A firm that rents service robots to hotels needs a delivery robot that carries room orders from the kitchen or front desk to guests' doors. It works in corridors and lifts, unattended, among guests, luggage and spilt drinks. Rented units get hard use. Staff push them, trolleys hit them, and they change hotels and colours between contracts. A travelling technician repairs them on site with hand tools.

Each trip serves two guests, and neither may reach the other's order. The robot finds its own way, stops before stairs in either direction, has a stop button that cuts its drives, and charges at the firm's existing docks.

The maker is a sheet-metal and assembly works. It buys in its moulds, has no paint booth for plastics and only one welding bench.

| Target | Value |
|---|---|
| Yearly volume | 2,000 |
| Works cost | €2,500 at most |
| Length × width × height | 560 × 470 × 1,100 mm at most |
| Circle needed to turn on the spot | 650 mm at most |
| Empty mass | 60 kg at most |
| Load | two compartments, 10 kg each |
| Goods in each | carton 280 × 200 × 220 mm high |
| Spill kept in each | 0.5 litre |
| Speed | 1 m/s |
| Running time | 9 h |
| Floor | 15 mm sill, 30 mm lift gap, 5° ramp, laden |
| Compartment door | opens within 4 s, presses with 50 N at most |
| Dock | two live strips at 36 mm centres, tops 20 to 29 mm above the floor, 6 A |
| Exchange of battery or drive wheel | 20 minutes, hand tools |

# The design

**What the corridor asks of the machine**

Laden, the robot may weigh 70 kg if I hold it to 50 kg empty. On a 5° ramp that pulls back with 70 × 9.81 × sin 5° = 60 N, both driving and parked. The harder cases are the sill and the lift gap, because small wheels meet them first. The third case is a guest's hand in a closing door.

**Two orders, one above the other**

Side by side, two 200 mm cartons with about 60 mm at each flank for door rails and drives need 520 mm, and 470 is allowed. So the bays are stacked. Each is 275 wide and 260 high at the mouth.

A hinged door as wide as the cabinet would sweep some 400 mm into the guest's space. I use two sliding doors, the lower one 13 mm inside the upper. The upper opens downward and the lower upward, by 279 mm each. An open door therefore stands in front of the other guest's bay, which is what the brief wants. The open upper door stands between 287 and 651 mm above the floor, so the upper bay's floor goes at 650 mm, behind a 12 mm lip. The lower bay's floor is at 295.

**Keeping the tyres on the floor**

Two driven wheels at mid-length turn the robot about its centre. Its furthest corner is 292 mm out, so it needs a 584 mm circle.

With fixed wheels and four castors, a 15 mm step under the front pair would lift the middle by about 15 × 192/348 = 8 mm, and the tyres would hang. Instead, each side has a rocking arm with the drive wheel 122 mm behind its pivot and a front castor 56 mm ahead. With that castor on the step, the arm turns about 3.4° against the body, and its stops allow 5°. With the tyre on a narrow sill it would need 6.1°, so the arm meets its stop and a castor may lift for a moment. The body stands on the two pivots and two rear castors.

A soft spring of 38 N presses the arm's tail down. Each tyre then carries roughly 31 N of hub, 38 × 210/156 = 51 N from the spring, and about a fifth of its pivot's load. That makes about 215 N on the pair, and about 235 N laden.

The arm is 20 mm 6061 plate, laser cut and milled. Its weak section is at the first castor-seat screw. A 330 N shock at 59 mm gives 19.5 N m on 14 × 17.5²/6 = 715 mm³, or 27 MPa.

**Drive, brakes and energy**

Bought 165 mm hub motors give 5 N m each, so 2 × 5/0.0825 = 121 N against the ramp's 60. At 140 rpm they run at 1.2 m/s. Spring-applied brakes of 4 N m hold 97 N without power. On the ramp the laden tyres may carry a little less than their 235 N, so I count on 215 N, and the grip needed is about 60/215 = 0.28.

The pack is 25.2 V × 28 Ah = 706 Wh. At an estimated mean of 69 W, 90 % of it lasts 9.2 h.

**Doors that cannot rack or crush**

A door held at one side would jam, so each rides on two 12 mm miniature rails with a belt at each side. Two motors per door would need synchronising and would cost more. One worm gear motor turns a cross shaft with two 24-tooth pulleys, and the worm also locks the door.

One turn moves 72 mm, so 100 mm/s needs 83 rpm and the motor gives 100. The current is limited to 37 N at the belts upward and 17 N downward. A door with brackets and carriages weighs 8 to 10 N, so it presses with less than 30 N either way.

**A frame for one welding bench**

A 4 mm steel base plate, four turned posts and a 3 mm deck carry the cabinet frame of six extruded uprights, aluminium sheets and a shelf. It is all screwed together. Only the steel band behind the front contact edge is welded. A welded frame would queue at the one bench and could not be repaired in a hotel. Small brackets are laser cut and bent, many with clinch nuts. The pivot forks, uprights and door brackets are sawn from extrusions, which leaves only their holes to machine.

**Shells that change colour**

At 2,000 a year, injection moulds pay for the skirts, panels, doors, top and bay liners, because bosses, lugs and ribs come with the shot. Formed sheet would need them glued on. Walls are mostly 3 mm. With no paint booth, the parts are moulded white, and the panels and doors are wrapped in film that is changed with the contract. Panels hook up under the top cap and are screwed at their feet, behind the skirts. With the skirts off, a damaged side panel comes off alone; the end panel laps behind both side panels and comes off after them. Each bay has a loose formed tray for spills. With an 18 mm rim and a flat floor it would keep about 0.3 litre on the 5° ramp, and the carton would stand in the spill. So the rim is 28 mm high, and three ridges formed in the floor carry the carton 25 mm up.

**Seeing stairs, finding the dock**

A lidar scans through a slot at the front, with a depth camera below it and four ultrasonic pairs around the ends. Two infrared sensors, 246 mm up and tilted 30° down, see the floor 246/tan 30° = 426 mm ahead of themselves. Braking at 1.76 m/s² from 1.2 m/s takes 0.41 m, leaving almost no time to react, so the controller holds the speed to 1 m/s, or 0.28 m. That takes a grip of 70 × 1.76/235 = 0.52, which a spilt drink can halve, so near mapped stairs the controller slows the robot to 0.5 m/s, which even then stops in 0.14 m. Astern, the sensors lie only 79 mm beyond the castors' contact, and 35 mm until the castors have swung round. From 0.3 m/s the robot would take 26 mm, leaving almost no time to react, so reversing is held to 0.15 m/s, which stops in 6 mm.

Two phosphor bronze leaves under the rear hang to about 19 mm above the floor and meet the dock's strips. They still clear a 15 mm sill. Their ends are bent up to about 30.5 mm, since a 29 mm strip would strike an end 2 mm lower.

**Leads**

The doors carry no wires. Two cables climb the back plate to the screen computer, and a third climbs its other side to the stop button. That stands on the top cap, about 1 m up; in the rear skirt, 158 mm up, an adult would have to stoop for it. The hub leads hang in loops that take up the arm's swing. Leads to the skirts and the top have 200 mm to spare, so they are plugged in while the cover stands off.

**Building and mending it**

The base is built first: rear castors, arms, battery box and boards. The cabinet frame is built aside on its deck and lowered onto the posts. Then come the top, liners, doors, panels, battery and skirts. The drive wheels go in last, from below, through wells in the base plate, each held by a cap with two screws. For the battery, the front skirt comes off and the pack slides out forward on a sled.

**Check against the brief**

- Size: met, 501 × 420 × 998 mm over the bumper and the stop button, against 560 × 470 × 1,100. Turning circle: met, 584 mm against 650.
- Mass: met by estimate, 50 kg against 60, but without the ballast named below.
- Carton: met. The spill tray's floor is 322 × 232 mm, and a carton on its ridges has about 6 mm left above it at the back. Load: to be tested, since the liner's floor spans about 215 mm between its skids and its back.
- Spill: met by calculation at rest. With the carton in, the tray keeps more than 1 litre on the level and about 0.6 litre on the 5° ramp. A hard stop may throw some of a half litre over the rim, into the liner behind its lip; to be tested.
- Separate access: met. While one door is open, the worm holds the other shut.
- Speed: met, 1 m/s, but 0.5 m/s near stairs. Running time: 9.2 h calculated, to be tested; above a mean of 70 W, or as the pack ages, it falls short of 9 h, so the pack must be sized with more in hand.
- Ramp: met when dry, 121 N to drive and 97 N to hold against 60. The grip of 0.28 isn't shown on a wet floor; if a test finds less, the arms' springs must press harder.
- Lift gap: to be tested; a castor drops 3.8 mm into it.
- Sill: missed from rest. A 63 mm castor needs 1.6 times its load to climb 15 mm, about 350 N for the laden front pair, and the tyres grip with about 165. With a run at 0.4 m/s there are 5.6 J against a lift of about 3.2 J; to be tested. Larger castors would swing into the arms' forks, so until those are moved, the controller backs the robot off after a stop at a sill and takes that run. Near guests it may only creep, so the miss stays open.
- Door: time met, 2.8 s against 4. Force: less than 30 N by the current limits, to be tested.
- Stairs: to be tested in both directions. A stair that the map lacks isn't covered: on a wet floor a stop from 1 m/s takes 0.57 m, and the sensors see 0.45 m beyond the castors, so they must look further ahead.
- Stop button: it brakes the wheels at once and cuts the drive supply 1.6 s later; to be tested.
- Pushing by staff: a key on the screen frees the brakes, as does a button in the rear slot while it is held. Trolley knocks and drinks spilt on the top: to be tested.
- Dock: spacing met. Height met up to 28 mm. A 29 mm strip passes under the leaf's end, about 30.5 mm up, but leaves only 1 mm under the rear skirt, whose edge is 30 mm up; this must be checked on a dock, as must the strip's reach, since the contact block further in is only 28 mm up, and its screw heads about 26 mm. If either rubs, it must be raised. The 6 A is to be tested. Exchange times: to be tested.
- Volume: not shown. Moulds, extrusions and laser-cut sheet suit 2,000 a year, but the hours for some 8 robots a working day must be worked out.
- Works cost: not costed; parts and labour must be priced against the €2,500. The single motor per door, the screwed frame, the sawn extrusions and the film serve it.

Some weak spots remain. The contact edge stands only 2.5 mm proud, so it protects only at a creep of 0.07 m/s, and there is none astern. A soft edge round both ends must yield by more than the stopping distance near guests. The door edges are bare and need a soft lip. A push of roughly 45 N at the top rim may lift a pair of castors when the robot is empty. Within the 650 mm circle, castors set further out and low ballast must be sized by a push test. Changing a wheel means getting underneath, so the technician carries a padded cradle and first lays the robot on it.

**Not yet safe near stairs and guests**

The soft edges, the larger castors set further out, the longer view of stairs, the larger pack and the ballast are still to be worked out, and the model that follows doesn't have them. They and the tests named above hold up its release.

design.py (build123d, millimetres) builds the pieces and their assembly, and ends with product, the parts list, where each made piece names the folder of its shop programs. Its other words: bodies: what moves as one, the first standing still; joins: how the copies of a body hold; joints: a tree, each at 0 in the pose drawn; stops: copies that meet at the end of a range; couples: gears, screws, belts and cables; rolls: how it runs on the floor; springs: their two ends; cables: drawn only; order: each copy with the way it comes from, and how far; show: about six seconds of the product at work; along: threaded on before the wire is fixed; carries: the load of its use; yearly: how many are made in a year; spec: the ratings, loads, sizes and flows of such a product; drives: what moves each axis; tools: tool points with their payload. Part 1 of 5:

FILE: design.py
"""Hotel delivery robot: two cargo bays with sliding doors, on a base with two driven bogies and two rear castors.

The robot drives toward +x, with its doors at the rear. The shells are cut from one master shape and share its coordinates.
"""

import functools
import math

from build123d import *


# ---- Master shape. A plan is: corner centre x and y, corner radius, bow of the ends and of the sides, slope at the seam (degrees)
CORNER_X, CORNER_Y, CORNER_R = 171, 125, 70
CABINET = (CORNER_X, CORNER_Y, CORNER_R, 3, 2.7, 0)
SKIRT_TOP = (CORNER_X, CORNER_Y, CORNER_R, 3, 2, 0.7)
SKIRT_FOOT = (175, 131, 71, 2.6, 4.5, 0.7)
CHASSIS = (175, 131, 71, 2.6, 5.1, 0)
WALL = 3
BLEND = WALL / 2  # of the inside corners where two moulded walls meet
DRAFT = 0.7
EDGE_BREAK = 0.3  # of the cut edges that a hand meets
SHUT_OFF = 3  # the lean of an edge at which the halves of a mould close on each other
GAP = 0.5  # half of a joint line
SKIRT_Z0, SKIRT_Z1 = 30, 270
RIM_Z0, RIM_Z1, TOP_Z = 912, 952, 975
DOOR_EDGE_X = -163
END_PANEL_Y = 108

# ---- Skirts; both are drawn at +x, and the rear one is turned round
LIDAR_SLOT = (193, 229.5, [(40, 220), (40, 202), (52, 145), (140, 40)])  # floor, ceiling, back wall
REAR_SLOT = (221, 248, [(123, 220), (123, 192), (142, 150), (188, 110)])
SLOT_BEVEL = 2.5
SLOT_WALL, REAR_WALL_X, REAR_SLOT_Z = 1.25 * WALL, REAR_SLOT[2][-1][0], sum(REAR_SLOT[:2]) / 2  # the slots' back walls
DOCK_EYE_X, RELEASE_Y = REAR_WALL_X - 11, -60  # the dock camera and the brakes' release stand in the rear slot's back wall
LIGHT_Z0, LIGHT_Z1 = 164, 183
LIGHT_TIP = [(183, LIGHT_Z1), (182, 176), (193, LIGHT_Z0)]
LIGHT_Y0, LIGHT_Y1 = 78, 90
LENS_SEAT, LENS_LEDGE = 1.6, 2.5
LENS_GATE_Y, LENS_POCKET_W, LENS_POCKET = 86, 5, 0.8  # a pocket in the lens's seat takes the stub of its gate
LIGHT_BOARD = (96, 34, 1.6)
LIGHT_BOARD_AT = (203, 128, 166)
LIGHT_HOLES = [(-36, -11), (36, -11)]
SEAM_SCREW_Z = (65, 206)
SEAM_SINK_D, SEAM_SINK = 11, 1.2
SONAR_PITCH, SONAR_D = 26, 13
FRONT_SONARS = [(228, 0, 251), (218, 143, 251), (218, -143, 251)]
REAR_SONARS = [(228, 0, 206)]
STOP_HOLE = 16.2  # panel hole of a 16 mm button
FACET = [(100, 222), (44, 112)]
GRILLE_X, GRILLE_Z, GRILLE_D, GRILLE_PITCH, GRILLE_HOLE = 144, 118, 46, 6, 2
PORT_X, PORT_W, PORT_TOP, PORT_NOTCH = 150, 20, 56, (8, 39.5, 43)  # the notch: width, lower and upper edge
SERVICE_TURN = 53  # the second flap lies in the front right corner, so far round from straight ahead
PORT_Z, PORT_H, PORT_LEDGE, PORT_SEAT, PORT_BARB, PORT_HINGE = 44.5, 13, 2, 1.5, 0.7, 0.6
WINDOW_Z, WINDOW_W, WINDOW_H, WINDOW_X, WINDOW_T = 129, 32, 38, 245.4, 1.5
LUG_X, LUG_Y, LUG_W = 233, 72, 18
STRIP_Z0, STRIP_INSET, STRIP_T, STRIP_END = 22, 4.5, 4, 22
STRIP_NOTCH_Z, DOCK_NOTCH, FINGER_NOTCH = SKIRT_Z0 - 0.4, 70, 44
BAND_T, LUG_NOTCH, LEAD_NOTCH = 3, LUG_W + 2, 12  # the front strip is a steel band
BUMPER_X, BUMPER_T, BUMPER_WAY = 110, 7, (104, 178)  # the bumper stands 2.5 outside the skirt

# ---- Cabinet shells
TONGUE, TONGUE_H, TOP_TONGUE_H, TONGUE_LEAD, TONGUE_PLAY, TONGUE_SHORT = 3.5, 6, 14, 5, 0.8, 12
PANEL_Z0, PANEL_Z1 = SKIRT_Z1 + GAP, RIM_Z0 - 3 * GAP
LAP_W, LAP_Z0, LAP_Z1 = 10, 300, 885  # the end panel's edges reach behind the side panels
TAB_Z, TAB_W, TAB_D, TAB_SLOT = 259, 26, 15, 3
SIDE_TABS, END_TABS = (-90, 110), (-65, 65)
SIDE_RIBS, END_RIBS, RIB_T = (-15, 55, 125), (-96, -48, 0, 48, 96), 1.8
SIDE_RIB_Y, END_RIB_X, RIB_Z0, RIB_Z1 = 187, 231, 303, 897  # where the ribs end
SILL_Z, SILL_T = 283, 2.5
DOOR_INSET = 13
DOOR_SPLIT, DOOR_TOP, DOOR_LAP = 566, 931, 14
DOOR_STEP_X = (-191, -211)
DOOR_RIB, DOOR_RIB_Y, DOOR_RIB_Z = 8, 140, {"lower": (320, 405, 490, 570), "upper": (600, 700, 800, 895)}
DOOR_LUG_T, DOOR_LUG_W, DOOR_LUG_HOLE = 1.7, 22, 3.2  # the hole is ISO 273 fine
JAMB_X, JAMB_Y0, JAMB_Y1, JAMB_T = -157, 141, 191.8, 5
JAMB_SCREW_Z = (312, 600, 885)
SLOT_Z0, SLOT_Z1 = 320, 694

# ---- Top cap. Rows: x, height at the foot of the raised band, height of the band's edge
CROWN = [(-252, 950.8, 951.1), (-215, 953.8, 954.8), (-170, 957, 959.6), (-110, 959.5, 965.3), (-40, 961, 969.6), (30, 961, 971.6),
         (100, 960, 970.6), (165, 957.3, 964.6), (215, 953.8, 956.8), (252, 950.8, 951.1)]
BAND_Y0, BAND_Y1, CROWN_EDGE = 122, 135, (206, 951)
DOME_X, DOME_D = 82, 100
SCREEN_X, SCREEN_L, SCREEN_W, SCREEN_Z, SCREEN_TILT = -43, 137, 220, 964, 2
EYE_X, EYE_D, EYE_Z, EYE_PITCH = -188, 14, 946, 28
SCREEN_BOSSES = [(SCREEN_X + x, y) for x in (-32, 32) for y in (-128, 128)]
SCREEN_PLATE_Z, SCREEN_PAD_T, GASKET_T = 953.3, 6, 1
CAP_BOSSES = [(x, s * y) for x, y in ((-110, 178), (60, 178), (195, 160)) for s in (1, -1)]
CAP_POSTS, CAP_POST_D, CAP_POST_BORE = [(x, s * y) for x, y in ((-130, 60), (42, 60), (180, 50)) for s in (1, -1)], 12, 9.2
ANTENNA, ANTENNAS, ANTENNA_Z = (22, 70, 7), [(64, s * 84) for s in (1, -1)], 968.4  # on flats under the cap, 43 above the top plate
STOP_AT, STOP_SEAT_D = (150, -85, 971), 30  # the stop button stands on a flat seat over the crown

# ---- Chassis
PLATE_Z0, PLATE_T = 33, 4
PLATE_Z = PLATE_Z0 + PLATE_T
WHEEL_D, WHEEL_W, WHEEL_Y = 165, 45, 165
AXLE_Z, AXLE_D, AXLE_FLAT = WHEEL_D / 2, 15, 14
WELL_L, WELL_W, WELL_BAY, WELL_BAY_Y = 170, 51, 52, 98  # a wheel drops out through its well, and its axle and cap through the bay beside it
GUARD_R, GUARD_Z, GUARD_W, GUARD_T, GUARD_DRAFT = 88, 93, 55, 2, 1  # inside, about the wheel at the top of its travel
GUARD_EAR, GUARD_SCREW_X, GUARD_SCREW_Y, GUARD_SLOT, GUARD_NOTCH = 14, 98, -15, 28, (34, 6)
FRONT_CASTOR_X, CASTOR_X, CASTOR_Y, CASTOR_HOLES = 178, 170, 118, (118, 114)  # the holes at the front and at the rear
CASTOR_D, CASTOR_W, CASTOR_H, CASTOR_TRAIL, CASTOR_PITCH, CASTOR_T = 63, 22, 85, 22, 48, 2.5
CASTOR_SEAT, CASTOR_SEAT_PITCH = (88, 64, 4), 74
ARM_X, ARM_Y, ARM_Z, ARM_W, ARM_SWING = 122, CASTOR_Y, 65, 20, 5  # the pivots are the body's front supports, as far forward as the castors' swivel allows
CHEEK_W, CHEEK_X, CHEEK_Z, CHEEK_R = 18, 60, 84, 8  # the arm is milled to this width wherever it lies in the fork
ARM_EYE_R, ARM_TOP, ARM_UNDER, ARM_THREAD = 13, 24, 6, 15
TAIL_Z, TAIL_T, NOSE_Z = 72, 10, CASTOR_H + CASTOR_SEAT[2]
PIN_D, PIN_PLAY, PIN_HEAD, PIN_TIP, BUSH_D = 10, 0.05, (14, 3), 4, 12
CLIP_D, CLIP_GROOVE, CLIP_GAP = 8, 1.1, 0.4  # E-clip DIN 6799 8
CLAMP_PITCH, AXLE_CAP = 30, (44, 20, 12)
FORK_LEG, FORK_BASE, FORK_GAP, FORK_PITCH = 6, 12, CHEEK_W + 2.5, 22  # the gap takes two flanges of 1 and 0.5 of end play
FORK_X, FORK_ENDS, FORK_LEAN = 88, (-35, 29), 30  # the fork leans forward over the castor's wheel
DOWEL_D, DOWEL_L, DOWEL_OUT, DOWEL_PITCH, DOWEL_PRESS, DOWEL_SLIP = 5, 12, 3.5, 44, 4.98, 5.03  # ISO 2338
PIN_L = FORK_GAP + 2 * FORK_LEG
ROD_X, ROD_D, ROD_STUD_D, ROD_STUD_L, ROD_TAP = -54, 8, 6, 13, 12
SPRING_D, SPRING_WIRE, SPRING_COILS, SPRING_L, SPRING_FREE = 26, 2, 11, 52, 88  # 38 N, and still 22 with the tyre at its lowest, which keeps its grip at a sill
SEAT_D, SEAT_T, SEAT_H, SEAT_SPIGOT, SEAT_HOLE, SEAT_HOLE_L, SEAT_PILOT_L, SEAT_BORE = 28, 2, 6, 21, 16, 4, 3, 13.5
CAP_T, CAP_SPIGOT_L, CAP_BORE = 3, 23, 8.3
SPRING_Z = TAIL_Z + SEAT_T
CAP_Z = SPRING_Z + SPRING_L
ROD_L = CAP_Z - PLATE_Z + ROD_STUD_L
STOP_D, STOP_BORE, STOP_L = 18, 7.4, 9
BRIDGE_T, BRIDGE_W, BRIDGE_L, BRIDGE_LEG_W, BRIDGE_FOOT, BRIDGE_LIP = 4, 80, 306, 120, 26, 24
BRIDGE_Z = CASTOR_H + BRIDGE_T
BRIDGE_WAY, BRIDGE_WAY_Z = 16, (PLATE_Z + BRIDGE_Z) / 2  # for the dock's wires
BRIDGE_SCREWS = [(x, y) for x in (-57, 57) for y in (-40, 40)]
POST_D, POST_L, POST_THREAD, POSTS = 16, SILL_Z - PLATE_Z, 16, [(x, y) for x in (-85, 85) for y in (-76, 76)]
SHEET_T = 2
STRAP_W, STRAP_TOP, STRAP_Y0, STRAP_INSET, STRAP_SCREWS = 30, 216, 190.5, 3.25, [(x, 197.5) for x in (-8, 8)]
BATTERY, BATTERY_X, BATTERY_PAD_T, BATTERY_GAP, VOLTS = (200, 120, 72), 5, 5, 3.5, 25.2
SLED_END, SLED_TONGUE, SLED_LIP, SLED_PLAY, SLED_SCREWS = 238, 70, 24, 0.5, [(226, y) for y in (-26, 26)]
BOX_X0, BOX_X1, BOX_LEG_W, BOX_LIP, BOX_PLAY, BOX_SCREWS = -92, 215, 144, 36, 1.5, [(x, y) for x in (-58, 58) for y in (-74, 74)]
BATTERY_Z = PLATE_Z + SHEET_T
BOX_Z = BATTERY_Z + BATTERY[2] + BATTERY_GAP + SHEET_T
TRAY_Z, TRAY_SCREWS = BOX_Z + SHEET_T, [(-70, -25), (60, -35), (60, 35)]
DRIVER, DRIVER_X, DRIVER_PITCH = (88, 150, 31), -20, (60, 140)
FAN_AT, FAN_S, FAN_T, FAN_PITCH = (-82, 36, 150), 40, 10, 32
MAIN_BOARD, MAIN_X, MAIN_PITCH = (122, 116, 1.6), 91, (112, 106)
STANDOFF_L, STANDOFF_D = 10, 4.2
COMPUTER, COMPUTER_PITCH = (90, 140, 34), (50, 156)
LIDAR_X, LIDAR_Z, LIDAR_PITCH, LIDAR_NOTCH = 185, 148, 40, 62
LIDAR_BASE, LIDAR_D = (56, 56, 36), 54
SHROUD_T, SHROUD_R, SHROUD_TOP, SHROUD_PLAY, SHROUD_DRAFT = 2, 39, 234, 0.2, 0.5
SHROUD_RIBS, SEAL_W, SEAL_T, SEAL_GAP = (LIDAR_X - 23, 18, 1.5), 5, 3, 2
LIDAR_SEAT, LIDAR_FEET = (58, 76), [(LIDAR_X + x, y) for x in (-18, 18) for y in (-49, 49)]
CAMERA, CAMERA_PITCH, CAMERA_GAP, CAMERA_GASKET_T = (24, 30, 24), 12, 2, 3
CAMERA_EYES = [(5.5, 13), (-7.5, 8)]  # place and height of the lens and of the emitter
CAMERA_X = WINDOW_X - CAMERA_GAP - CAMERA[2]
CORNER_SEAT, SWITCH_TURN, CLIFF_TURN = 55, 50, 20  # of the power switch and the rear cliff sensors, about a corner's centre
SERVICE_SEAT, SERVICE_SOCKET = 59, (12, 15, 13)
CLIFF, CLIFF_PITCH, CLIFF_EAR, CLIFF_HOLE = (10, 15, 10), 22, 2.5, 8
DROP_AT, DROP_TILT, DROP_HOLE, DROP_HOLE_X = (180, 95, 246), 30, 24, 202  # the front cliff sensors look out through the lidar slot's ceiling, at the floor 350 ahead of the bumper
DROP_W, DROP_SEAT, DROP_FOOT, DROP_SCREW_X, DROP_PITCH = 36, (-8, 13), 28, 19, 20  # their brackets
SPEAKER_Y, SPEAKER_FEET = -191, [(-123, -176), (-105, -176)]
SOCKET_Y, SOCKET_FEET = -193, [(106, -180), (122, -180)]
CONTACT_X, CONTACT_Y, CONTACT_BLOCK, CONTACT_PITCH, CONTACT_T = -150, 18, (60, 104, 5), 12, 0.5
CONTACT_SLOPE, CONTACT_FREE = 21, 8  # degrees
CONTACT_EDGE_R = 0.2  # the leaves are wiped by hand
CONTACT_TIP, CONTACT_WAY, CONTACT_WAY_X = (-13, 12), (98, 60), -185
BLOCK_SCREW_Y = 44

# ---- Cabinet frame
DECK_T, DECK_X0, DECK_X1, DECK_Y, DECK_FLANGE = 3, -187, 229, 184, 32
DECK_Z = SILL_Z + DECK_T
SILL_SCREWS = [(-176, y) for y in (-125, -50, 50, 125)]
UPRIGHT, UPRIGHT_L, PORT_PITCH, UPRIGHT_SIDE_HOLE = (30, 20), 630, 20, 5.5
FRONT_UPRIGHT = (135, 151)
PANEL_T = 2
ROOF_Z = DECK_Z + UPRIGHT_L + PANEL_T
BACK_X, BACK_SCREW_Z = FRONT_UPRIGHT[0] + UPRIGHT[0] / 2, (320, 500, 700, 880)
STAY_SCREW_Z, STAY_RISE, STAY_X0, STAY_X1, STAY_Y, STAY_TAB = BACK_SCREW_Z[1:3], 12, -18, 170, 167, 19
CABLE_RISE = 5  # of a cable in its clip
TRUNK_AT, TRUNK_HOLE, TRUNK_CLIP_Z = (BACK_X + PANEL_T + CABLE_RISE, 125), 20, (345, 600, 870)
STOP_WAY = (TRUNK_AT[0], -TRUNK_AT[1])  # the stop button's lead climbs the other side of the back plate
SENSOR_WAY, SENSOR_LEAD_PITCH = (15, 148.5), 5
BAY_W, BAY_H, BAY_R, BAY_MOUTH, BAY_BACK, BAY_WALL = 275, 260, 18, -222, 135, 3
BAY_FLOORS, BAY_INSET, BAY_BROW = (295, 650), 27, 18
BAY_SKIDS, BAY_SKID, BAY_SKID_END = (-100, 0, 100), 9, -80
BAY_BOSSES = [(y, z) for y in (-90, 90) for z in (50, 210)]
BAY_LIP_H, BAY_LIP_T, BAY_LIP_FOOT = 12, 2, 9
BAY_FLUTE_R, BAY_FLUTE = 6, 0.7  # in the liner's floor, for the stub of the lip's gate
SHELF_Z, SHELF_SCREW_Z = BAY_FLOORS[1] - BAY_SKID, 616
SPILL_TRAY, SPILL_WALL, SPILL_SLOPE, SPILL_X = (345, 255, 28), 2, 15, -38
SPILL_RIDGES, SPILL_RIDGE = (-70, 0, 70), (250, 12, 25)  # their middles; the length, width and height of their tops
SCREEN_PC, SCREEN_PC_X, SCREEN_PC_PITCH = (110, 80, 18), 110, 96
DOOR_BOARD, DOOR_BOARD_X, DOOR_BOARD_PITCH = (80, 100, 1.6), 45, (70, 90)

# ---- Door drives. For each door: its inset, the x of its rails, and the height of its carriages when shut
DOOR_TRAVEL, RAIL_Z = 279, 507
DOORS = {"lower": (DOOR_INSET, -142, RAIL_Z - DOOR_TRAVEL / 2), "upper": (0, -69, RAIL_Z + DOOR_TRAVEL / 2)}
BLADE_Y, BLADE_T, BRACKET_H, BRACKET_EYE_R = 187, 3, 92, 63
SHOULDER_W, SHOULDER_H, SINK_D = 3, 2, 6.8  # a blade's shoulder bears on the side of its carriage; its screws are ISO 10642
RAIL_W, RAIL_H, RAIL_PITCH, GUIDE_H, CARRIAGE_L, CARRIAGE_W, CARRIAGE_PITCH = 12, 8, 25, 13, 45.4, 27, 20  # miniature rail 12, long carriage
RAIL_L = DOOR_TRAVEL + CARRIAGE_L
RAIL_SCREW_Z = [RAIL_Z + 2 * RAIL_PITCH * k for k in range(-3, 4)]
BUFFER_D, BUFFER_H = 12, 10
BUFFER_Z = [RAIL_Z + s * (RAIL_L + BUFFER_D) / 2 for s in (-1, 1)]
SENSOR_Z = (327, 687)
SHAFT_Z, SHAFT_D, SHAFT_PLAY, SHAFT_Y0, SHAFT_L, SHAFT_OFFSET = 258, 8, 0.02, 32, 141, 36.5
SHAFT_FLAT, SHAFT_FLATS = 3, [(0, 10), (106, SHAFT_L)]  # for the set screws of coupling and pulley
BELT_PITCH, BELT_W, BELT_TEETH, PULLEY_TEETH, BELT_IN = 3, 9, 342, 24, 8  # HTD 3M
PULLEY_R = PULLEY_TEETH * BELT_PITCH / (2 * math.pi)
BELT_SPAN = (BELT_TEETH - PULLEY_TEETH) * BELT_PITCH / 2
IDLER_Z, IDLER_L, IDLER_PITCH, IDLER_PLATE_T = SHAFT_Z + BELT_SPAN, 16, 30, 2
CLAMP_SCREW_PITCH = 15
BLOCK_Y, BLOCK_W, BLOCK_L, BLOCK_PITCH, BLOCK_BORE = 125, 36, 20, 26, 16
BEARING_SEAT, BEARING_W = 22.02, 7  # H7 seat of a 608 bearing
GEARBOX, GEARBOX_END, GEARBOX_PITCH, MOTOR_D, MOTOR_L = (58, 40, 33), 18, (48, 30), 31.5, 52
MOTOR_PLATE_T, MOTOR_FEET = 2.5, [(-13, 34), (13, 34)]
COUPLING_D, COUPLING_L = 16, 22

# ---- Where the sockets stand on the boards and on the bought units
MAIN_SOCKETS = {"battery": (-35, 49), "drives": (-33, 22), "doors": (-33.5, 2), "computer": (-54, -41), "stop": (-54, -26), "rear sonar": (-54, -12), "fan": (-54, 40), "wheel bus": (-45, -52),
                "right brake": (-31, -52), "switch": (-20, -52), "rear lights": (-10, -52), "charger": (2, -52), "front lights": (21, -52), "dock": (43, -52), "front sonars": (25, -20),
                "front right cliff": (34, -25), "front left cliff": (34, -14), "rear right cliff": (-30, -41), "rear left cliff": (-42, -41), "service": (56, -22), "bumper": (56, 6),
                "release": (56, 38), "left brake": (42, 52), "screen computer": (7, 52)}
DOOR_SOCKETS = {"supply": (33, 0), "upper": (-33, 0), "lower": (-33, 28), **{n: (-21 + 12 * n, -44) for n in range(4)}}
LIGHT_SOCKET = 14
DRIVER_PLUGS = {"left": (-20, 54), "right": (-20, -54), "supply": (25, 54), "bus": (25, -54)}
COMPUTER_PLUGS = {"camera": (-22, 1), "lidar": (0, 1), "screen computer": (22, 1), "dock camera": (-22, -1), "supply": (0, -1), "speaker": (22, -1)}  # x, and the end
PLUG_L, COMPUTER_PLUG_L, COMPUTER_PLUG_Z = 5, 35, 18

CLEAR = {3: 3.4, 4: 4.5, 5: 5.5, 6: 6.6}  # ISO 273, medium
PITCH = {3: 0.5, 4: 0.7, 5: 0.8, 6: 1, 8: 1.25}
CLINCH = {3: (4.2, 6.3, 1.5), 4: (5.4, 7.9, 2), 5: (6.4, 8.7, 2)}  # a clinch nut's hole, and its body's diameter and height
LOCK_NUTS = {3: (5.5, 2.4, 4), 5: (8, 4.7, 6.2), 6: (10, 5.2, 7)}  # ISO 10511: across the flats, height of the hexagon and in all
PILOT = {2.9: 2.3, 3.5: 2.8, 4.2: 3.3}  # for thread-forming screws
SIDES = (1, -1)
UP, DOWN, FORE, AFT, LEFT, RIGHT = (0, 0, 1), (0, 0, -1), (1, 0, 0), (-1, 0, 0), (0, 1, 0), (0, -1, 0)
ON = (Align.CENTER, Align.CENTER, Align.MIN)
UNDER = (Align.CENTER, Align.CENTER, Align.MAX)


def tan(degrees):
    return math.tan(math.radians(degrees))


def radial(r, degrees):
    return Vector(r * math.cos(math.radians(degrees)), r * math.sin(math.radians(degrees)))


def grid(dx, dy, x=0, y=0):
    return [(x + i * dx / 2, y + j * dy / 2) for i in SIDES for j in SIDES]


def spot(point, z, x=None):
    """A place at the point, with its z (and x) axis along the given way."""
    return Location(Plane(origin=point, z_dir=z, x_dir=x))


def in_corner(end, side, r, turn):
    """A place on the base plate, r from a corner's centre and so far round from the end, with its x outward."""
    way = radial(1, turn)
    return spot((end * (CHASSIS[0] + r * way.X), side * (CHASSIS[1] + r * way.Y), PLATE_Z), UP, (end * way.X, side * way.Y, 0))


def ears(places, lift=0):
    """The places of the two screws of each cliff sensor, or of the service socket."""
    return [place * Pos(0, s * CLIFF_PITCH / 2, lift) for place in places for s in SIDES]


def from_above(places):
    return [(place.position.X, place.position.Y) for place in places]


def blade_y(door):
    return BLADE_Y - DOORS[door][0]


def seat_y(door):
    return blade_y(door) - GUIDE_H


def belt_y(door):
    return seat_y(door) - BELT_IN


def shaft_x(door):
    return DOORS[door][1] + SHAFT_OFFSET


def bracket_eye(door):
    return Vector(-CORNER_X, CORNER_Y) + radial(BRACKET_EYE_R - DOORS[door][0], 135)


RAIL_UPRIGHTS = [(DOORS[door][1], s * (seat_y(door) - UPRIGHT[1] / 2)) for door in DOORS for s in SIDES]
FRONT_UPRIGHTS = [(FRONT_UPRIGHT[0], s * FRONT_UPRIGHT[1]) for s in SIDES]
UPRIGHT_SCREWS = [(x + s * PORT_PITCH / 2, y) for x, y in RAIL_UPRIGHTS + FRONT_UPRIGHTS for s in SIDES]
JAMB_SCREW_Y = RAIL_UPRIGHTS[0][1] + UPRIGHT_SIDE_HOLE
CASTORS = [(x, s * CASTOR_Y) for x in (FRONT_CASTOR_X, -CASTOR_X) for s in SIDES]
SWITCH_AT, = from_above([in_corner(-1, -1, CORNER_SEAT, SWITCH_TURN)])
CLIFFS = [in_corner(-1, s, CORNER_SEAT, CLIFF_TURN) for s in SIDES]
SERVICE = in_corner(1, -1, SERVICE_SEAT, SERVICE_TURN)
DROP_BEAM, DROP_UP = (Vector(1, 0, 0).rotate(Axis.Y, turn) for turn in (DROP_TILT, DROP_TILT - 90))
DROP_SPOTS = [(DROP_AT[0], s * DROP_AT[1], DROP_AT[2]) for s in SIDES]
DROP_SCREWS = [(x + DROP_SCREW_X, y + s * DROP_PITCH / 2) for x, y, _ in DROP_SPOTS for s in SIDES]
GUARD_SCREWS = grid(2 * GUARD_SCREW_X, 2 * (WHEEL_Y + GUARD_SCREW_Y))
DOWELS = grid(DOWEL_PITCH, 2 * ARM_Y, FORK_X)
PORTS = {"charging": (PORT_X, 1), "service": (SKIRT_FOOT[0] + radial(SKIRT_FOOT[2], SERVICE_TURN).X, radial(1, SERVICE_TURN).Y)}  # x, and how much of its width shows from the side


# ================================================================ Master shape
def plan_points(form, inset):
    """The end's apex; start, middle and end of the corner; and the side's apex."""
    x, y, r, end_bow, side_bow, seam = form
    a, m, b = (Vector(x, y) + radial(r - inset, turn) for turn in (end_bow, 45, 90 - side_bow))
    return Vector(a.X + a.Y * tan(end_bow / 2), 0), a, m, b, Vector(0, b.Y + b.X * tan((side_bow + seam) / 2))


def plan(form, inset=0):
    """The outline from above, set in by inset. A skirt's outline is a half, which runs 5 past its seam."""
    nose, a, m, b, flank = plan_points(form, inset)
    seam = form[5]
    with BuildSketch() as outline:
        with BuildLine():
            ThreePointArc(a, nose, (a.X, -a.Y))
            for s in SIDES:
                ThreePointArc(*[(p.X, s * p.Y) for p in (a, m, b)])
            if seam:
                tail = flank + Vector(-5, 5 * tan(seam))
                for s in SIDES:
                    TangentArc((b.X, s * b.Y), (tail.X, s * tail.Y), tangent=(-1, s * tan(form[4])))
                Line(tail, (tail.X, -tail.Y))
            else:
                mirror(about=Plane.YZ)
                for s in SIDES:
                    ThreePointArc((b.X, s * b.Y), (0, s * flank.Y), (-b.X, s * b.Y))
        make_face()
    return outline.sketch


def prism(inset, z0, z1, form=CABINET):
    with BuildPart() as body:
        extrude(Pos(0, 0, z0) * plan(form, inset), amount=z1 - z0, dir=UP)
    return body.part


def drafted(inset, z0, z1, angle=1):
    """The cabinet's outline, drawn in toward the top by the angle."""
    with BuildPart() as body:
        loft([Pos(0, 0, z) * plan(CABINET, inset + (z - z0) * tan(angle)) for z in (z0, z1)], ruled=True)
    return body.part


def block(x0, x1, y0, y1, z0, z1):
    return Part([Solid.make_box(x1 - x0, y1 - y0, z1 - z0, Plane(origin=(x0, y0, z0)))])


def slab(plane, points, start, end, radius=0):
    """A polygon on the plane, drawn out from start to end along the plane's normal."""
    with BuildPart() as body:
        with BuildSketch(plane.offset(start)) as outline:
            with BuildLine():
                Polyline(*points, close=True)
            make_face()
            if radius:
                fillet(outline.vertices(), radius)
        extrude(amount=end - start, dir=plane.z_dir)
    return body.part


def boss(point, way, d, length, draft=1):
    """A round boss with draft: d across at the point, which is its free end, and growing along the way."""
    return Part([Solid.make_cone(d / 2, d / 2 + length * tan(draft), length, Plane(origin=point, z_dir=way))])


def bore(point, way, d, length):
    return Part([Solid.make_cylinder(d / 2, length, Plane(origin=point, z_dir=way))])


def pilot_hole(point, way, screw, depth):
    """The moulded hole for a thread-forming screw, with half a degree of draft."""
    r, half = PILOT[screw] / 2, depth * tan(0.5) / 2
    return Part([Solid.make_cone(r + half, r - half, depth, Plane(origin=point, z_dir=way))])


def rib(plane, at, tip, root, start, end, t=RIB_T, draft=DRAFT):
    """A drafted rib on the plane: its middle at the first coordinate, from tip to root in the second."""
    half, grow = t / 2, abs(root - tip) * tan(draft)
    return slab(plane, [(at - half + grow, tip), (at + half - grow, tip), (at + half, root), (at - half, root)], start, end)


def folded(points, t, r=None):
    """The section of a sheet t thick whose middle follows the points, bent at an inside radius r."""
    r, points = r or t, [Vector(*p) for p in points]
    ways = [(b - a).normalized() for a, b in zip(points, points[1:])]
    lefts = [Vector(-w.Y, w.X) for w in ways]
    mitres = [lefts[0], *[(a + b) / (1 + a.dot(b)) for a, b in zip(lefts, lefts[1:])], lefts[-1]]
    faces = {s: [p + m * (s * t / 2) for p, m in zip(points, mitres)] for s in SIDES}
    with BuildSketch() as section:
        with BuildLine():
            Polyline(*faces[1], *faces[-1][::-1], close=True)
        make_face()
        for k in range(1, len(points) - 1):
            for s in SIDES:
                inside = s * ways[k - 1].cross(ways[k]).Z > 0
                fillet(section.vertices().sort_by_distance(faces[s][k])[0], r if inside else r + t)
    return section.sketch


def pierce(points, d, plane=Plane.XY, depth=40):
    """Round holes square to the plane, reaching depth to each side of it."""
    return [bore(plane.from_local_coords((u, v, -depth)), plane.z_dir, d, 2 * depth) for u, v in points]


# ================================================================ Skirts
@functools.cache
def skirt_body(inset, past=0, lean=0):
    """Half of the base as a solid, set in by inset (and by lean more at the top), and running past its top and bottom."""
    share = past / (SKIRT_Z1 - SKIRT_Z0)
    forms = [tuple(a + (b - a) * f for a, b in zip(SKIRT_FOOT, SKIRT_TOP)) for f in (-share, 1 + share)]
    with BuildPart() as body:
        loft([Pos(0, 0, SKIRT_Z0 - past) * plan(forms[0], inset), Pos(0, 0, SKIRT_Z1 + past) * plan(forms[1], inset + lean)], ruled=True)
    return body.part


SEAM_Y0, SEAM_Y1 = (plan_points(form, 0)[4].Y for form in (SKIRT_FOOT, SKIRT_TOP))
SEAM_OUT = Vector(0, SKIRT_Z1 - SKIRT_Z0, SEAM_Y0 - SEAM_Y1).normalized()


def seam_point(z, inset, side=1):
    """A point of the seam at that height, inset below the skirt's face."""
    p = Vector(0, SEAM_Y0 + (SEAM_Y1 - SEAM_Y0) * (z - SKIRT_Z0) / (SKIRT_Z1 - SKIRT_Z0), z) - SEAM_OUT * inset
    return Vector(0, side * p.Y, p.Z)


def seam_way(side):
    return Vector(0, side * SEAM_OUT.Y, SEAM_OUT.Z)


def seam_sinks():
    return [bore(seam_point(z, SEAM_SINK, s), seam_way(s), SEAM_SINK_D, 5) for z in SEAM_SCREW_Z for s in SIDES]


def slot_levels(slot, x, grow=0):
    """The heights of a slot's floor and ceiling at x, grown by a wall."""
    floor, ceiling, back = slot
    spread = grow + (x - back[0][0] + 10) * tan(DRAFT)
    return floor - spread, ceiling + spread


def slot_room(slot, grow=0):
    """A sensor slot, which opens toward the end, grown by a wall."""
    floor, ceiling, back = slot
    line = [(x - grow * (1 if k < 2 else SLOT_WALL / WALL), y) for k, (x, y) in enumerate(back)]
    root, mouth = ([(x, z) for z in slot_levels(slot, x, grow)] for x in (back[0][0] - 10, 260))
    with BuildPart() as room:
        add(slab(Plane.XY, [*line, *[(x, -y) for x, y in line[::-1]], (255, -220), (255, 220)], floor - 20, ceiling + 20))
        add(slab(Plane.XZ, [*root[::-1], *mouth], -230, 230), mode=Mode.INTERSECT)
        fillet([e for e in room.edges() if e.center().X < 200 and abs(e.center().Y) < 219 and abs((e % 0).Z) < 0.5], max(grow, BLEND))
    return room.part


def light_room(side, shrink=0):
    """The outline of one corner light, made smaller all round by shrink."""
    spread = 70 * tan(DRAFT) - 0.4
    z0, z1 = LIGHT_Z0 + shrink, LIGHT_Z1 - shrink
    tip = [(x + shrink * (1.2 if z == LIGHT_Z0 else 1), min(max(z + (shrink if 0 < k < 2 else 0) / 2, z0 + 0.4), z1 - 0.4)) for k, (x, z) in enumerate(LIGHT_TIP)]
    lean = (LIGHT_Y1 - LIGHT_Y0) / (LIGHT_Z1 - LIGHT_Z0)
    end = [(LIGHT_Y0 + 1.2 * shrink + lean * (z - LIGHT_Z0), z) for z in (LIGHT_Z0 - 3, LIGHT_Z1 + 3)]
    with BuildPart() as room:
        add(slab(Plane.XZ, [*tip, (254, z0 - spread), (254, z1 + spread)], -230, 230))
        add(slab(Plane.YZ, [(side * y, z) for y, z in [*end, (220, end[1][1]), (220, end[0][1])]], 170, 260), mode=Mode.INTERSECT)
    return room.part


def light_bosses():
    x, y, z = LIGHT_BOARD_AT
    return [(x, s * (y + u), z + v) for u, v in LIGHT_HOLES for s in SIDES]


def sonar_holes(sonars):
    return [boss((x + 3, y + s * SONAR_PITCH / 2, z), FORE, SONAR_D, 30, 0.5) for x, y, z in sonars for s in SIDES]


def seam_holes():
    return [bore(seam_point(z, 6, s), seam_way(s), CLEAR[5], 8) for z in SEAM_SCREW_Z for s in SIDES]


def skirt(slot, sonars):
    """What both skirts share: shell, slot, lights, sonar sleeves, lugs and the notches of the seam screws."""
    cans = [(x + 3, y + s * SONAR_PITCH / 2, z) for x, y, z in sonars for s in SIDES]
    with BuildPart() as room:
        add(skirt_body(WALL, 5))
        add(slot_room(slot, WALL), mode=Mode.SUBTRACT)
        fillet([e for e in room.edges(Select.NEW) if skirt_body(WALL, 5).shell().distance_to(e @ 0.5) < 0.01], BLEND)
        add([boss(p, FORE, 6, 50, DRAFT) for p in light_bosses()], mode=Mode.SUBTRACT)
        add([boss(p, FORE, 6, 25, DRAFT) for p in sonars], mode=Mode.SUBTRACT)
        add([boss(p, FORE, SONAR_D + 3.2, 22, DRAFT) for p in cans], mode=Mode.SUBTRACT)
        for s in SIDES:
            add(block(LUG_X - 8, 256, s * LUG_Y - LUG_W / 2, s * LUG_Y + LUG_W / 2, SKIRT_Z0 - 10, PLATE_Z0), mode=Mode.SUBTRACT)
    with BuildPart() as shell:
        add(skirt_body(0))
        add(slot_room(slot), mode=Mode.SUBTRACT)
        chamfer([e for e in shell.edges(Select.NEW) if skirt_body(0).shell().distance_to(e @ 0.5) < 0.01], SLOT_BEVEL)
        add(block(-10, GAP / 2, -230, 230, 0, 300), mode=Mode.SUBTRACT)
        add(room.part, mode=Mode.SUBTRACT)
        for s in SIDES:
            pocket = block(200, 254, s * LENS_GATE_Y - LENS_POCKET_W / 2, s * LENS_GATE_Y + LENS_POCKET_W / 2, LIGHT_Z0 - LENS_POCKET, LIGHT_Z0 + 1)
            add(light_room(s) + pocket - skirt_body(LENS_SEAT, 5), mode=Mode.SUBTRACT)
            add(light_room(s, LENS_LEDGE), mode=Mode.SUBTRACT)
        add(sonar_holes(sonars), mode=Mode.SUBTRACT)
        add([pilot_hole(p, FORE, 2.9, 22) for p in light_bosses()], mode=Mode.SUBTRACT)
        add([pilot_hole(p, FORE, 2.9, 11) for p in sonars], mode=Mode.SUBTRACT)
        add(pierce([(LUG_X, s * LUG_Y) for s in SIDES], CLEAR[4], Plane.XY.offset(SKIRT_Z0), 5), mode=Mode.SUBTRACT)
        add(seam_sinks(), mode=Mode.SUBTRACT)
        add(seam_holes(), mode=Mode.SUBTRACT)
    return shell.part


def notch_outline(r, x0, lean=0):
    """A round end about the lidar, which runs back to x0 and widens at that angle."""
    x, y, _ = Vector(LIDAR_X, 0) + radial(r, 90 - lean)
    wide = y + (x - x0) * tan(lean)
    with BuildSketch() as outline:
        with BuildLine():
            ThreePointArc((x, -y), (LIDAR_X + r, 0), (x, y))
            Polyline((x, y), (x0, wide), (x0, -wide), (x, -y))
        make_face()
    return outline.sketch


def lidar_notch():
    """Lets the skirt slide on round the lidar's head; the shroud fills it."""
    floor, ceiling, _ = LIDAR_SLOT
    with BuildPart() as notch:
        extrude(Pos(0, 0, floor - 10) * notch_outline(LIDAR_NOTCH / 2, 125, SHUT_OFF), amount=ceiling - floor + 8.5, dir=UP)
    return notch.part


def port_room(name, width, z0, z1):
    """Both ports open square to the side, the way that their slides draw."""
    x, share = PORTS[name]
    return block(x - share * width / 2, x + share * width / 2, -260, -160, z0, z1)


def port_opening(name):
    """A port, and round it the shallow seat of its flap, which runs out at the skirt's edge."""
    seat, mouth = port_room(name, PORT_W, SKIRT_Z0 - 2, PORT_TOP), port_room(name, PORT_W - 2 * PORT_LEDGE, PORT_Z - PORT_H / 2, PORT_Z + PORT_H / 2)
    return (seat - skirt_body(PORT_SEAT, 5)) + (mouth - skirt_body(2 * WALL, 5))


def window_room(shrink, x0):
    with BuildPart() as room:
        with BuildSketch(Plane.YZ.offset(x0)):
            with Locations((0, WINDOW_Z)):
                RectangleRounded(WINDOW_W - 2 * shrink, WINDOW_H - 2 * shrink, 5 - shrink)
        extrude(amount=256 - x0)
    return room.part


def front_moulding():
    with BuildPart() as front:
        add(skirt(LIDAR_SLOT, FRONT_SONARS))
        add(lidar_notch(), mode=Mode.SUBTRACT)
        add([window_room(0, WINDOW_X), window_room(3, WINDOW_X - 6)], mode=Mode.SUBTRACT)
        add([port_opening(name) for name in PORTS], mode=Mode.SUBTRACT)
    return front.part


DROP_HOLES = [(DROP_HOLE_X, y, slot_levels(LIDAR_SLOT, DROP_HOLE_X, WALL)[1]) for _, y, _ in DROP_SPOTS]


def make_front_skirt():
    with BuildPart() as front:
        add(front_moulding())
        add([bore((x, y, z + 1), DOWN, DROP_HOLE, WALL + 2) for x, y, z in DROP_HOLES], mode=Mode.SUBTRACT)
    return front.part


def grille_pins():
    rows = range(-6, 7)
    holes = [(GRILLE_PITCH * (i + j % 2 / 2), GRILLE_PITCH * j * math.sqrt(3) / 2) for i in rows for j in rows]
    return [bore((GRILLE_X + u, 196, GRILLE_Z + v), LEFT, GRILLE_HOLE, 12) for u, v in holes if math.hypot(u, v) < GRILLE_D / 2]


DOCK_EYE_BOSSES = [(DOCK_EYE_X, s * EYE_PITCH / 2, REAR_SLOT_Z) for s in SIDES]


def make_rear_skirt():
    with BuildPart() as rear:
        add(skirt(REAR_SLOT, REAR_SONARS))
        facet = slab(Plane.YZ, [*FACET, *[(-y, z) for y, z in FACET[::-1]]], 230, 256)
        add(facet - skirt_body(-0.6, 5, 2.4), mode=Mode.SUBTRACT)  # a shallow facet that fades out downward
        add(grille_pins(), mode=Mode.SUBTRACT)
        add([boss(p, FORE, 6, REAR_WALL_X - DOCK_EYE_X - 1) for p in DOCK_EYE_BOSSES])
        add([pilot_hole(p, FORE, 2.9, 8.8) for p in DOCK_EYE_BOSSES], mode=Mode.SUBTRACT)
        add([boss((REAR_WALL_X - SLOT_WALL, y, REAR_SLOT_Z), FORE, d, SLOT_WALL + 1) for y, d in ((0, EYE_D), (RELEASE_Y, STOP_HOLE))], mode=Mode.SUBTRACT)
    return rear.part


def make_left_lens():
    with BuildPart() as lens:
        add(light_room(1, 0.2))
        add(skirt_body(-0.3, 5), mode=Mode.INTERSECT)
        add(skirt_body(LENS_SEAT - 0.1, 5), mode=Mode.SUBTRACT)
    return lens.part


def make_right_lens():
    with BuildPart() as lens:
        add(mirror(make_left_lens(), Plane.XZ, mode=Mode.PRIVATE))
    return lens.part


def flap(name):
    """A soft flap that hangs by a thin hinge from its bonded upper end; a barb at each side catches behind the port's edge."""
    width, top, room = PORT_W - 2 * PORT_LEDGE, PORT_Z + PORT_H / 2, functools.partial(port_room, name)
    with BuildPart() as cover:
        add(room(PORT_W - 0.4, SKIRT_Z0 + 0.2, PORT_TOP - 0.2) - skirt_body(PORT_SEAT, 5))
        add([room(width - 0.4, top - PORT_H + 0.2, top - 2), room(width + 2 * PORT_BARB, PORT_Z - 3, PORT_Z + 3) & skirt_body(WALL + 0.1, 5)])
        add(skirt_body(0.2, 5), mode=Mode.INTERSECT)
        add([skirt_body(WALL + 1.1, 5), room(PORT_W, top - 2, top) & skirt_body(0.2 + PORT_HINGE, 5)], mode=Mode.SUBTRACT)
        add(room(*PORT_NOTCH) - skirt_body(WALL - 0.2, 5), mode=Mode.SUBTRACT)  # for a finger nail
        add(room(width - 3, PORT_NOTCH[2] + 1.2, top - 3.2) & skirt_body(PORT_SEAT, 5), mode=Mode.SUBTRACT)
    return cover.part


def make_port_cover():
    return flap("charging")


def make_service_cover():
    return flap("service")


SHROUD_Z, SHROUD_X = LIDAR_Z + LIDAR_BASE[2], LIDAR_SLOT[2][-1][0] - SLOT_WALL - SEAL_GAP  # its underside, and the face of its upstand at half height
SHROUD_LEAN = (SHROUD_TOP - SHROUD_Z) / 2 * tan(SHROUD_DRAFT)


def over_floor(drop):
    """All that lies over the lidar slot's floor, or over a plane so far under it."""
    return slab(Plane.XZ, [*[(x, slot_levels(LIDAR_SLOT, x, drop)[0]) for x in (120, 240)], (240, 260), (120, 260)], -60, 60)

def shroud_hollows():
    """The shroud's hollow underside, in which two ribs stand on the lidar's base, and the hole that is sealed round the lidar's head."""
    x, y, t = SHROUD_RIBS
    with BuildPart() as hollows:
        with BuildSketch(Plane.XY.offset(SHROUD_Z)):
            add(notch_outline(LIDAR_NOTCH / 2 - GAP - SHROUD_T, SHROUD_X + SHROUD_LEAN, SHUT_OFF))
            with Locations(*[(x, s * (y + LIDAR_D / 2)) for s in SIDES]):
                Rectangle(t, LIDAR_D, mode=Mode.SUBTRACT)
        extrude(amount=8, taper=1)
        add(over_floor(SHROUD_T), mode=Mode.SUBTRACT)
        fillet([e for e in hollows.faces().sort_by(Axis.Z)[-1].edges() if abs(e.center().X - x) > t], SHROUD_T / 2)
        add(bore((LIDAR_X, 0, SHROUD_Z), UP, LIDAR_D + 2 * SHROUD_PLAY, 10))
    return hollows.part


def make_lidar_shroud():
    """Closes the skirt's notch: a platform flush with the slot's floor, a lap under the floor, and an upstand behind the back wall."""
    foot = SHROUD_T + 2 * SHROUD_LEAN
    back = SHROUD_X + SHROUD_LEAN - foot
    with BuildPart() as shroud:
        extrude(Pos(0, 0, SHROUD_Z) * notch_outline(LIDAR_NOTCH / 2 - GAP, back + 1, SHUT_OFF), amount=10, dir=UP, taper=1)
        add(over_floor(0), mode=Mode.SUBTRACT)
        add(extrude(Pos(0, 0, SHROUD_Z) * notch_outline(SHROUD_R, back + 1), amount=5, dir=UP, mode=Mode.PRIVATE) - over_floor(WALL + SEAL_GAP))
        fillet([e for e in shroud.edges(Select.NEW) if e.center().Z > SHROUD_Z + 1 and e.center().X > SHROUD_X], SHROUD_T / 2)
        with BuildSketch(Plane.XY.offset(SHROUD_Z)):
            with Locations((back + foot / 2, 0)):
                Rectangle(foot, 2 * SHROUD_R + 1)
        extrude(amount=SHROUD_TOP - SHROUD_Z, taper=SHROUD_DRAFT)
        fillet(shroud.edges(Select.NEW).filter_by(Axis.Y).filter_by(lambda e: e.center().X > SHROUD_X - 1).sort_by(Axis.Z)[-1], SHROUD_T / 2)
        add(shroud_hollows(), mode=Mode.SUBTRACT)
    return shroud.part


def make_shroud_seal():
    """Foam tape, laid all round the notch on the shroud's lap and upstand."""
    top, r = SHROUD_TOP - GAP, SHROUD_R
    face = lambda out: [(SHROUD_X - SHROUD_LEAN + out, SHROUD_TOP), (SHROUD_X + SHROUD_LEAN + out, SHROUD_Z)]
    with BuildPart() as seal:
        add(over_floor(WALL + SEAL_GAP) - over_floor(WALL + SEAL_GAP - SEAL_T))
        add(slab(Plane.XZ, [*face(0), *face(SEAL_T)[::-1]], -r - 1, r + 1) & over_floor(WALL + SEAL_GAP))
        add(slab(Plane.XZ, [*face(0), *face(-30)[::-1]], -70, 70), mode=Mode.SUBTRACT)
        extrude(Pos(0, 0, SHROUD_Z) * notch_outline(r, 125), amount=top - SHROUD_Z, dir=UP, mode=Mode.INTERSECT)
        extrude(Pos(0, 0, SHROUD_Z) * notch_outline(r - SEAL_W, 125), amount=top - SEAL_W - SHROUD_Z, dir=UP, mode=Mode.SUBTRACT)
    return seal.part


def make_camera_window():
    with BuildPart() as window:
        with BuildSketch():
            RectangleRounded(WINDOW_W - 0.4, WINDOW_H - 0.4, 4.8)
        extrude(amount=WINDOW_T)
    return window.part


def make_camera_gasket():
    """Foam between the camera and its window, whose web keeps the emitter's light from the lens."""
    with BuildPart() as gasket:
        with BuildSketch():
            RectangleRounded(*CAMERA[:2], 2)
            for v, height in CAMERA_EYES:
                with Locations((0, v)):
                    RectangleRounded(CAMERA[0] - 7, height, 2, mode=Mode.SUBTRACT)
        extrude(amount=CAMERA_GASKET_T)
    return gasket.part


def strip_half(t):
    """A strip's wall round one end, under the base plate; the skirt's lugs pass through its notches."""
    with BuildPart() as strip:
        add(prism(STRIP_INSET, STRIP_Z0, PLATE_Z0, CHASSIS))
        add([prism(STRIP_INSET + t, 0, 50, CHASSIS), block(-260, STRIP_END, -230, 230, 0, 50)], mode=Mode.SUBTRACT)
        add([block(210, 256, s * LUG_Y - LUG_NOTCH / 2, s * LUG_Y + LUG_NOTCH / 2, STRIP_NOTCH_Z, 50) for s in SIDES], mode=Mode.SUBTRACT)
    return strip.part


def make_edge_strip():
    """A steel band, welded under the base plate, that backs the bumper over its whole height."""
    with BuildPart() as strip:
        add(strip_half(BAND_T))
        add(block(BUMPER_X - LEAD_NOTCH, BUMPER_X, 0, 230, 0, STRIP_NOTCH_Z), mode=Mode.SUBTRACT)  # for the bumper's lead
        chamfer([e for e in strip.edges().group_by(Axis.Z)[0] if e.length > 2 * BAND_T], EDGE_BREAK)
    return strip.part


def make_rear_strip():
    x, y = SWITCH_AT
    with BuildPart() as strip:
        add(strip_half(10))
        add([prism(STRIP_INSET + STRIP_T, 0, SKIRT_Z0, CHASSIS), block(210, 256, -DOCK_NOTCH / 2, DOCK_NOTCH / 2, 0, SKIRT_Z0)], mode=Mode.SUBTRACT)
        add([bore((-x, -y, 0), UP, FINGER_NOTCH, SKIRT_Z0), bore((-x, -y, 0), UP, STOP_HOLE + 2.2, PLATE_Z)], mode=Mode.SUBTRACT)  # a finger reaches the power switch under the skirt's edge
        add([bore((-u, -v, 0), UP, CLIFF_HOLE + 4, PLATE_Z) for u, v in from_above(CLIFFS)], mode=Mode.SUBTRACT)
    return strip.part


# ================================================================ Cabinet shells
def make_sill():
    with BuildPart() as room:
        add(drafted(SILL_T, SKIRT_Z1, SILL_Z - SILL_T))
        fillet(room.edges().group_by(Axis.Z)[-1], SILL_T / 2)
    with BuildPart() as sill:
        add(drafted(0, SKIRT_Z1 + GAP, SILL_Z))
        fillet(sill.edges().group_by(Axis.Z)[-1], SILL_T + 1)
        add(room.part, mode=Mode.SUBTRACT)
        add(block(DOOR_EDGE_X - GAP, 260, -230, 230, 0, 300), mode=Mode.SUBTRACT)
        add(pierce(SILL_SCREWS, CLEAR[3], Plane.XY.offset(SILL_Z)), mode=Mode.SUBTRACT)
    return sill.part


def panel_shell(tabs):
    """The skin of the fixed panels all round, with a tongue behind the skirt and a tapered one behind the top cap's rim."""
    tip = PANEL_Z1 + TOP_TONGUE_H
    with BuildPart() as shell:
        add([prism(TONGUE, PANEL_Z0 - TONGUE_H, tip - TONGUE_LEAD), drafted(TONGUE, tip - TONGUE_LEAD, tip, 12)])
        add(prism(TONGUE, TAB_Z - 10, PANEL_Z0) & Part() + tabs)
        add(prism(0, PANEL_Z0, PANEL_Z1))
        add(prism(WALL, PANEL_Z0 + WALL, PANEL_Z1 - WALL), mode=Mode.SUBTRACT)
        add([prism(TONGUE + WALL, 200, tip - TONGUE_LEAD), drafted(TONGUE + WALL, tip - TONGUE_LEAD, tip + 1, -6)], mode=Mode.SUBTRACT)
    return shell.part


def tab_slots(plane, tabs):
    """Upright slots for a panel's screws, which take up the scatter of its length."""
    with BuildPart() as slots:
        with BuildSketch(plane):
            with Locations(*[(u, TAB_Z) for u in tabs]):
                SlotCenterToCenter(TAB_SLOT, CLEAR[3], rotation=90)
        extrude(amount=10, both=True)
    return slots.part


def side_cups(grow):
    """The cups in which the side panel's screws sit, grown by a wall."""
    return [boss((x, DECK_Y + WALL - grow, TAB_Z), LEFT, TAB_D - 2 * (WALL - grow) * 0.8, 14) for x in SIDE_TABS]


def end_cups(grow):
    return [boss((DECK_X1 + WALL - grow, y, TAB_Z), FORE, TAB_D - 2 * (WALL - grow) * 0.8, 14) for y in END_TABS]


def jamb_room():
    """The side panel's tongues stop short of the jamb, at a leaning end."""
    x, y = DOOR_EDGE_X + TONGUE_SHORT, JAMB_Y1
    return slab(Plane.XY, [(-260, y - 30), (x + 30 * tan(2 * SHUT_OFF), y - 30), (x - 30 * tan(2 * SHUT_OFF), y + 30), (-260, y + 30)], 200, 1000)


def make_left_panel():
    with BuildPart() as panel:
        add(panel_shell([block(x - TAB_W / 2, x + TAB_W / 2, 170, 210, 200, 300) for x in SIDE_TABS]))
        add(block(DOOR_EDGE_X + GAP, 260, END_PANEL_Y + 2 * GAP, 230, 0, 1000), mode=Mode.INTERSECT)
        add([jamb_room() - block(-260, 0, 0, 230, PANEL_Z0, PANEL_Z1), jamb_room() & prism(WALL, 200, 950)], mode=Mode.SUBTRACT)
        for x in SIDE_RIBS:
            add(rib(Plane.XY, x, SIDE_RIB_Y, 200, RIB_Z0, RIB_Z1) & prism(1, 200, 950))
        add([cup & prism(TONGUE + 1, 200, 300) for cup in side_cups(WALL)])
        add(side_cups(0), mode=Mode.SUBTRACT)
        add(tab_slots(Plane.XZ.offset(-DECK_Y), SIDE_TABS), mode=Mode.SUBTRACT)
    return panel.part


def make_right_panel():
    with BuildPart() as panel:
        add(mirror(make_left_panel(), Plane.XZ, mode=Mode.PRIVATE))
    return panel.part


def make_end_panel():
    with BuildPart() as panel:
        add(panel_shell([block(200, 260, y - TAB_W / 2, y + TAB_W / 2, 200, 300) for y in END_TABS]))
        add(block(200, 260, -END_PANEL_Y, END_PANEL_Y, 0, 1000), mode=Mode.INTERSECT)
        for inset, past in ((1, 0), (TONGUE, LAP_W)):  # the step and the lap at each edge
            band = prism(inset, LAP_Z0, LAP_Z1) - prism(TONGUE + WALL, 200, 950) - block(-260, 260, WALL - END_PANEL_Y, END_PANEL_Y - WALL, 200, 950)
            add(band & block(200, 260, -END_PANEL_Y - past, END_PANEL_Y + past, 200, 950))
        for y in END_RIBS:
            add(rib(Plane.YX, y, END_RIB_X, 245, -RIB_Z1, -RIB_Z0) & prism(1, 200, 950))
        add([cup & prism(TONGUE + 1, 200, 300) for cup in end_cups(WALL)])
        add(end_cups(0), mode=Mode.SUBTRACT)
        add(tab_slots(Plane.YZ.offset(DECK_X1), END_TABS), mode=Mode.SUBTRACT)
    return panel.part


def under_rim(drop=0):
    """All that lies under the top cap's lower edge, which steps up over the door."""
    (x0, x1), z0, z1 = DOOR_STEP_X, RIM_Z0 - drop, DOOR_TOP - drop
    with BuildPart() as below:
        with BuildSketch(Plane.XZ) as side:
            Polygon((-320, 200), (320, 200), (320, z0), (x0 - drop / 2, z0), (x1 - drop / 2, z1), (-320, z1), align=None)
            fillet([v for v in side.vertices() if abs(v.X) < 300], 12)
        extrude(amount=280, both=True)
    return below.part


def door_holes(name):
    """Where the holes for a door's four screws enter its lugs from below."""
    eye, middle = bracket_eye(name), DOORS[name][2]
    return [(eye.X, s * eye.Y, middle + (k * (BRACKET_H + DOOR_LUG_T) - DOOR_LUG_T) / 2) for s in SIDES for k in SIDES]


def level_rib(z, x, t):
    """A level plate across the door, t thick at x and drafted toward the bay."""
    half = {at: t / 2 + (x - at) * tan(0.5) for at in (-248, -190)}
    return slab(Plane.XZ, [*[(at, z - h) for at, h in half.items()], *[(at, z + h) for at, h in reversed(half.items())]], -230, 230)


def door_leaf(name, z0, z1):
    """A door's shell as moulded, with four thin ribs across its face, and in each corner two lugs that hold a bracket between them."""
    inset, _, middle = DOORS[name]
    eye, nose, grow = bracket_eye(name), -plan_points(CABINET, inset + WALL)[0].X, 70 * tan(2)
    lug_x, lug_y = eye.X + DOOR_LUG_W / 2, eye.Y - DOOR_LUG_W / 2
    rim = prism(inset + 1, 200, 1000) - prism(inset + WALL + DOOR_RIB, 200, 1000)
    face = slab(Plane.XY, [(-260, -DOOR_RIB_Y - grow), (-190, -DOOR_RIB_Y), (-190, DOOR_RIB_Y), (-260, DOOR_RIB_Y + grow)], 200, 1000) & rim
    corners = [slab(Plane.XY, [(lug_x - 70, s * (lug_y - grow)), (lug_x, s * lug_y), (lug_x, s * 230), (lug_x - 70, s * 230)], 200, 1000) & rim for s in SIDES]
    with BuildPart() as leaf:
        add(prism(inset, z0, z1))
        add([prism(inset + WALL, 200, 1000), block(DOOR_EDGE_X - 2 * GAP, 260, -230, 230, 0, 1000)], mode=Mode.SUBTRACT)
        add([level_rib(z, nose, RIB_T) & face for z in DOOR_RIB_Z[name]])
        add([level_rib(middle + s * (BRACKET_H + DOOR_LUG_T) / 2, eye.X, DOOR_LUG_T) & corner for s in SIDES for corner in corners])
    return leaf.part


def door_moulding(name):
    if name == "upper":
        return door_leaf(name, DOOR_SPLIT, DOOR_TOP + 5) & under_rim(2 * GAP)
    return door_leaf(name, SILL_Z + 2 * GAP, DOOR_SPLIT + DOOR_LAP)


def drilled_door(name):
    with BuildPart() as leaf:
        add(door_moulding(name))
        add([bore((x, y, z - 1), UP, DOOR_LUG_HOLE, DOOR_LUG_T + 2) for x, y, z in door_holes(name)], mode=Mode.SUBTRACT)
    return leaf.part


def make_upper_door():
    return drilled_door("upper")


def make_lower_door():
    return drilled_door("lower")


def make_jamb():
    z0, z1 = SILL_Z + GAP, RIM_Z0 - 2 * GAP
    with BuildPart() as jamb:
        with BuildSketch():
            with Locations((JAMB_Y0, z0)):
                Rectangle(JAMB_Y1 - JAMB_Y0, z1 - z0, align=Align.MIN)
            with Locations((JAMB_Y0, z0)):  # clears the deck
                Rectangle(22, DECK_T, align=Align.MIN, mode=Mode.SUBTRACT)
            for name, width in (("lower", BLADE_T + 1.5), ("upper", 10)):
                with Locations((blade_y(name) - SHOULDER_H - 1, SLOT_Z0)):
                    Rectangle(SHOULDER_H + 1 + width, SLOT_Z1 - SLOT_Z0, align=Align.MIN, mode=Mode.SUBTRACT)
            with Locations(*[(JAMB_SCREW_Y, z) for z in JAMB_SCREW_Z]):
                Circle(CLEAR[4] / 2, mode=Mode.SUBTRACT)
        extrude(amount=JAMB_T)
        chamfer([e for face in jamb.faces().filter_by(Axis.Z) for e in face.outer_wire().edges()], EDGE_BREAK)
    return jamb.part
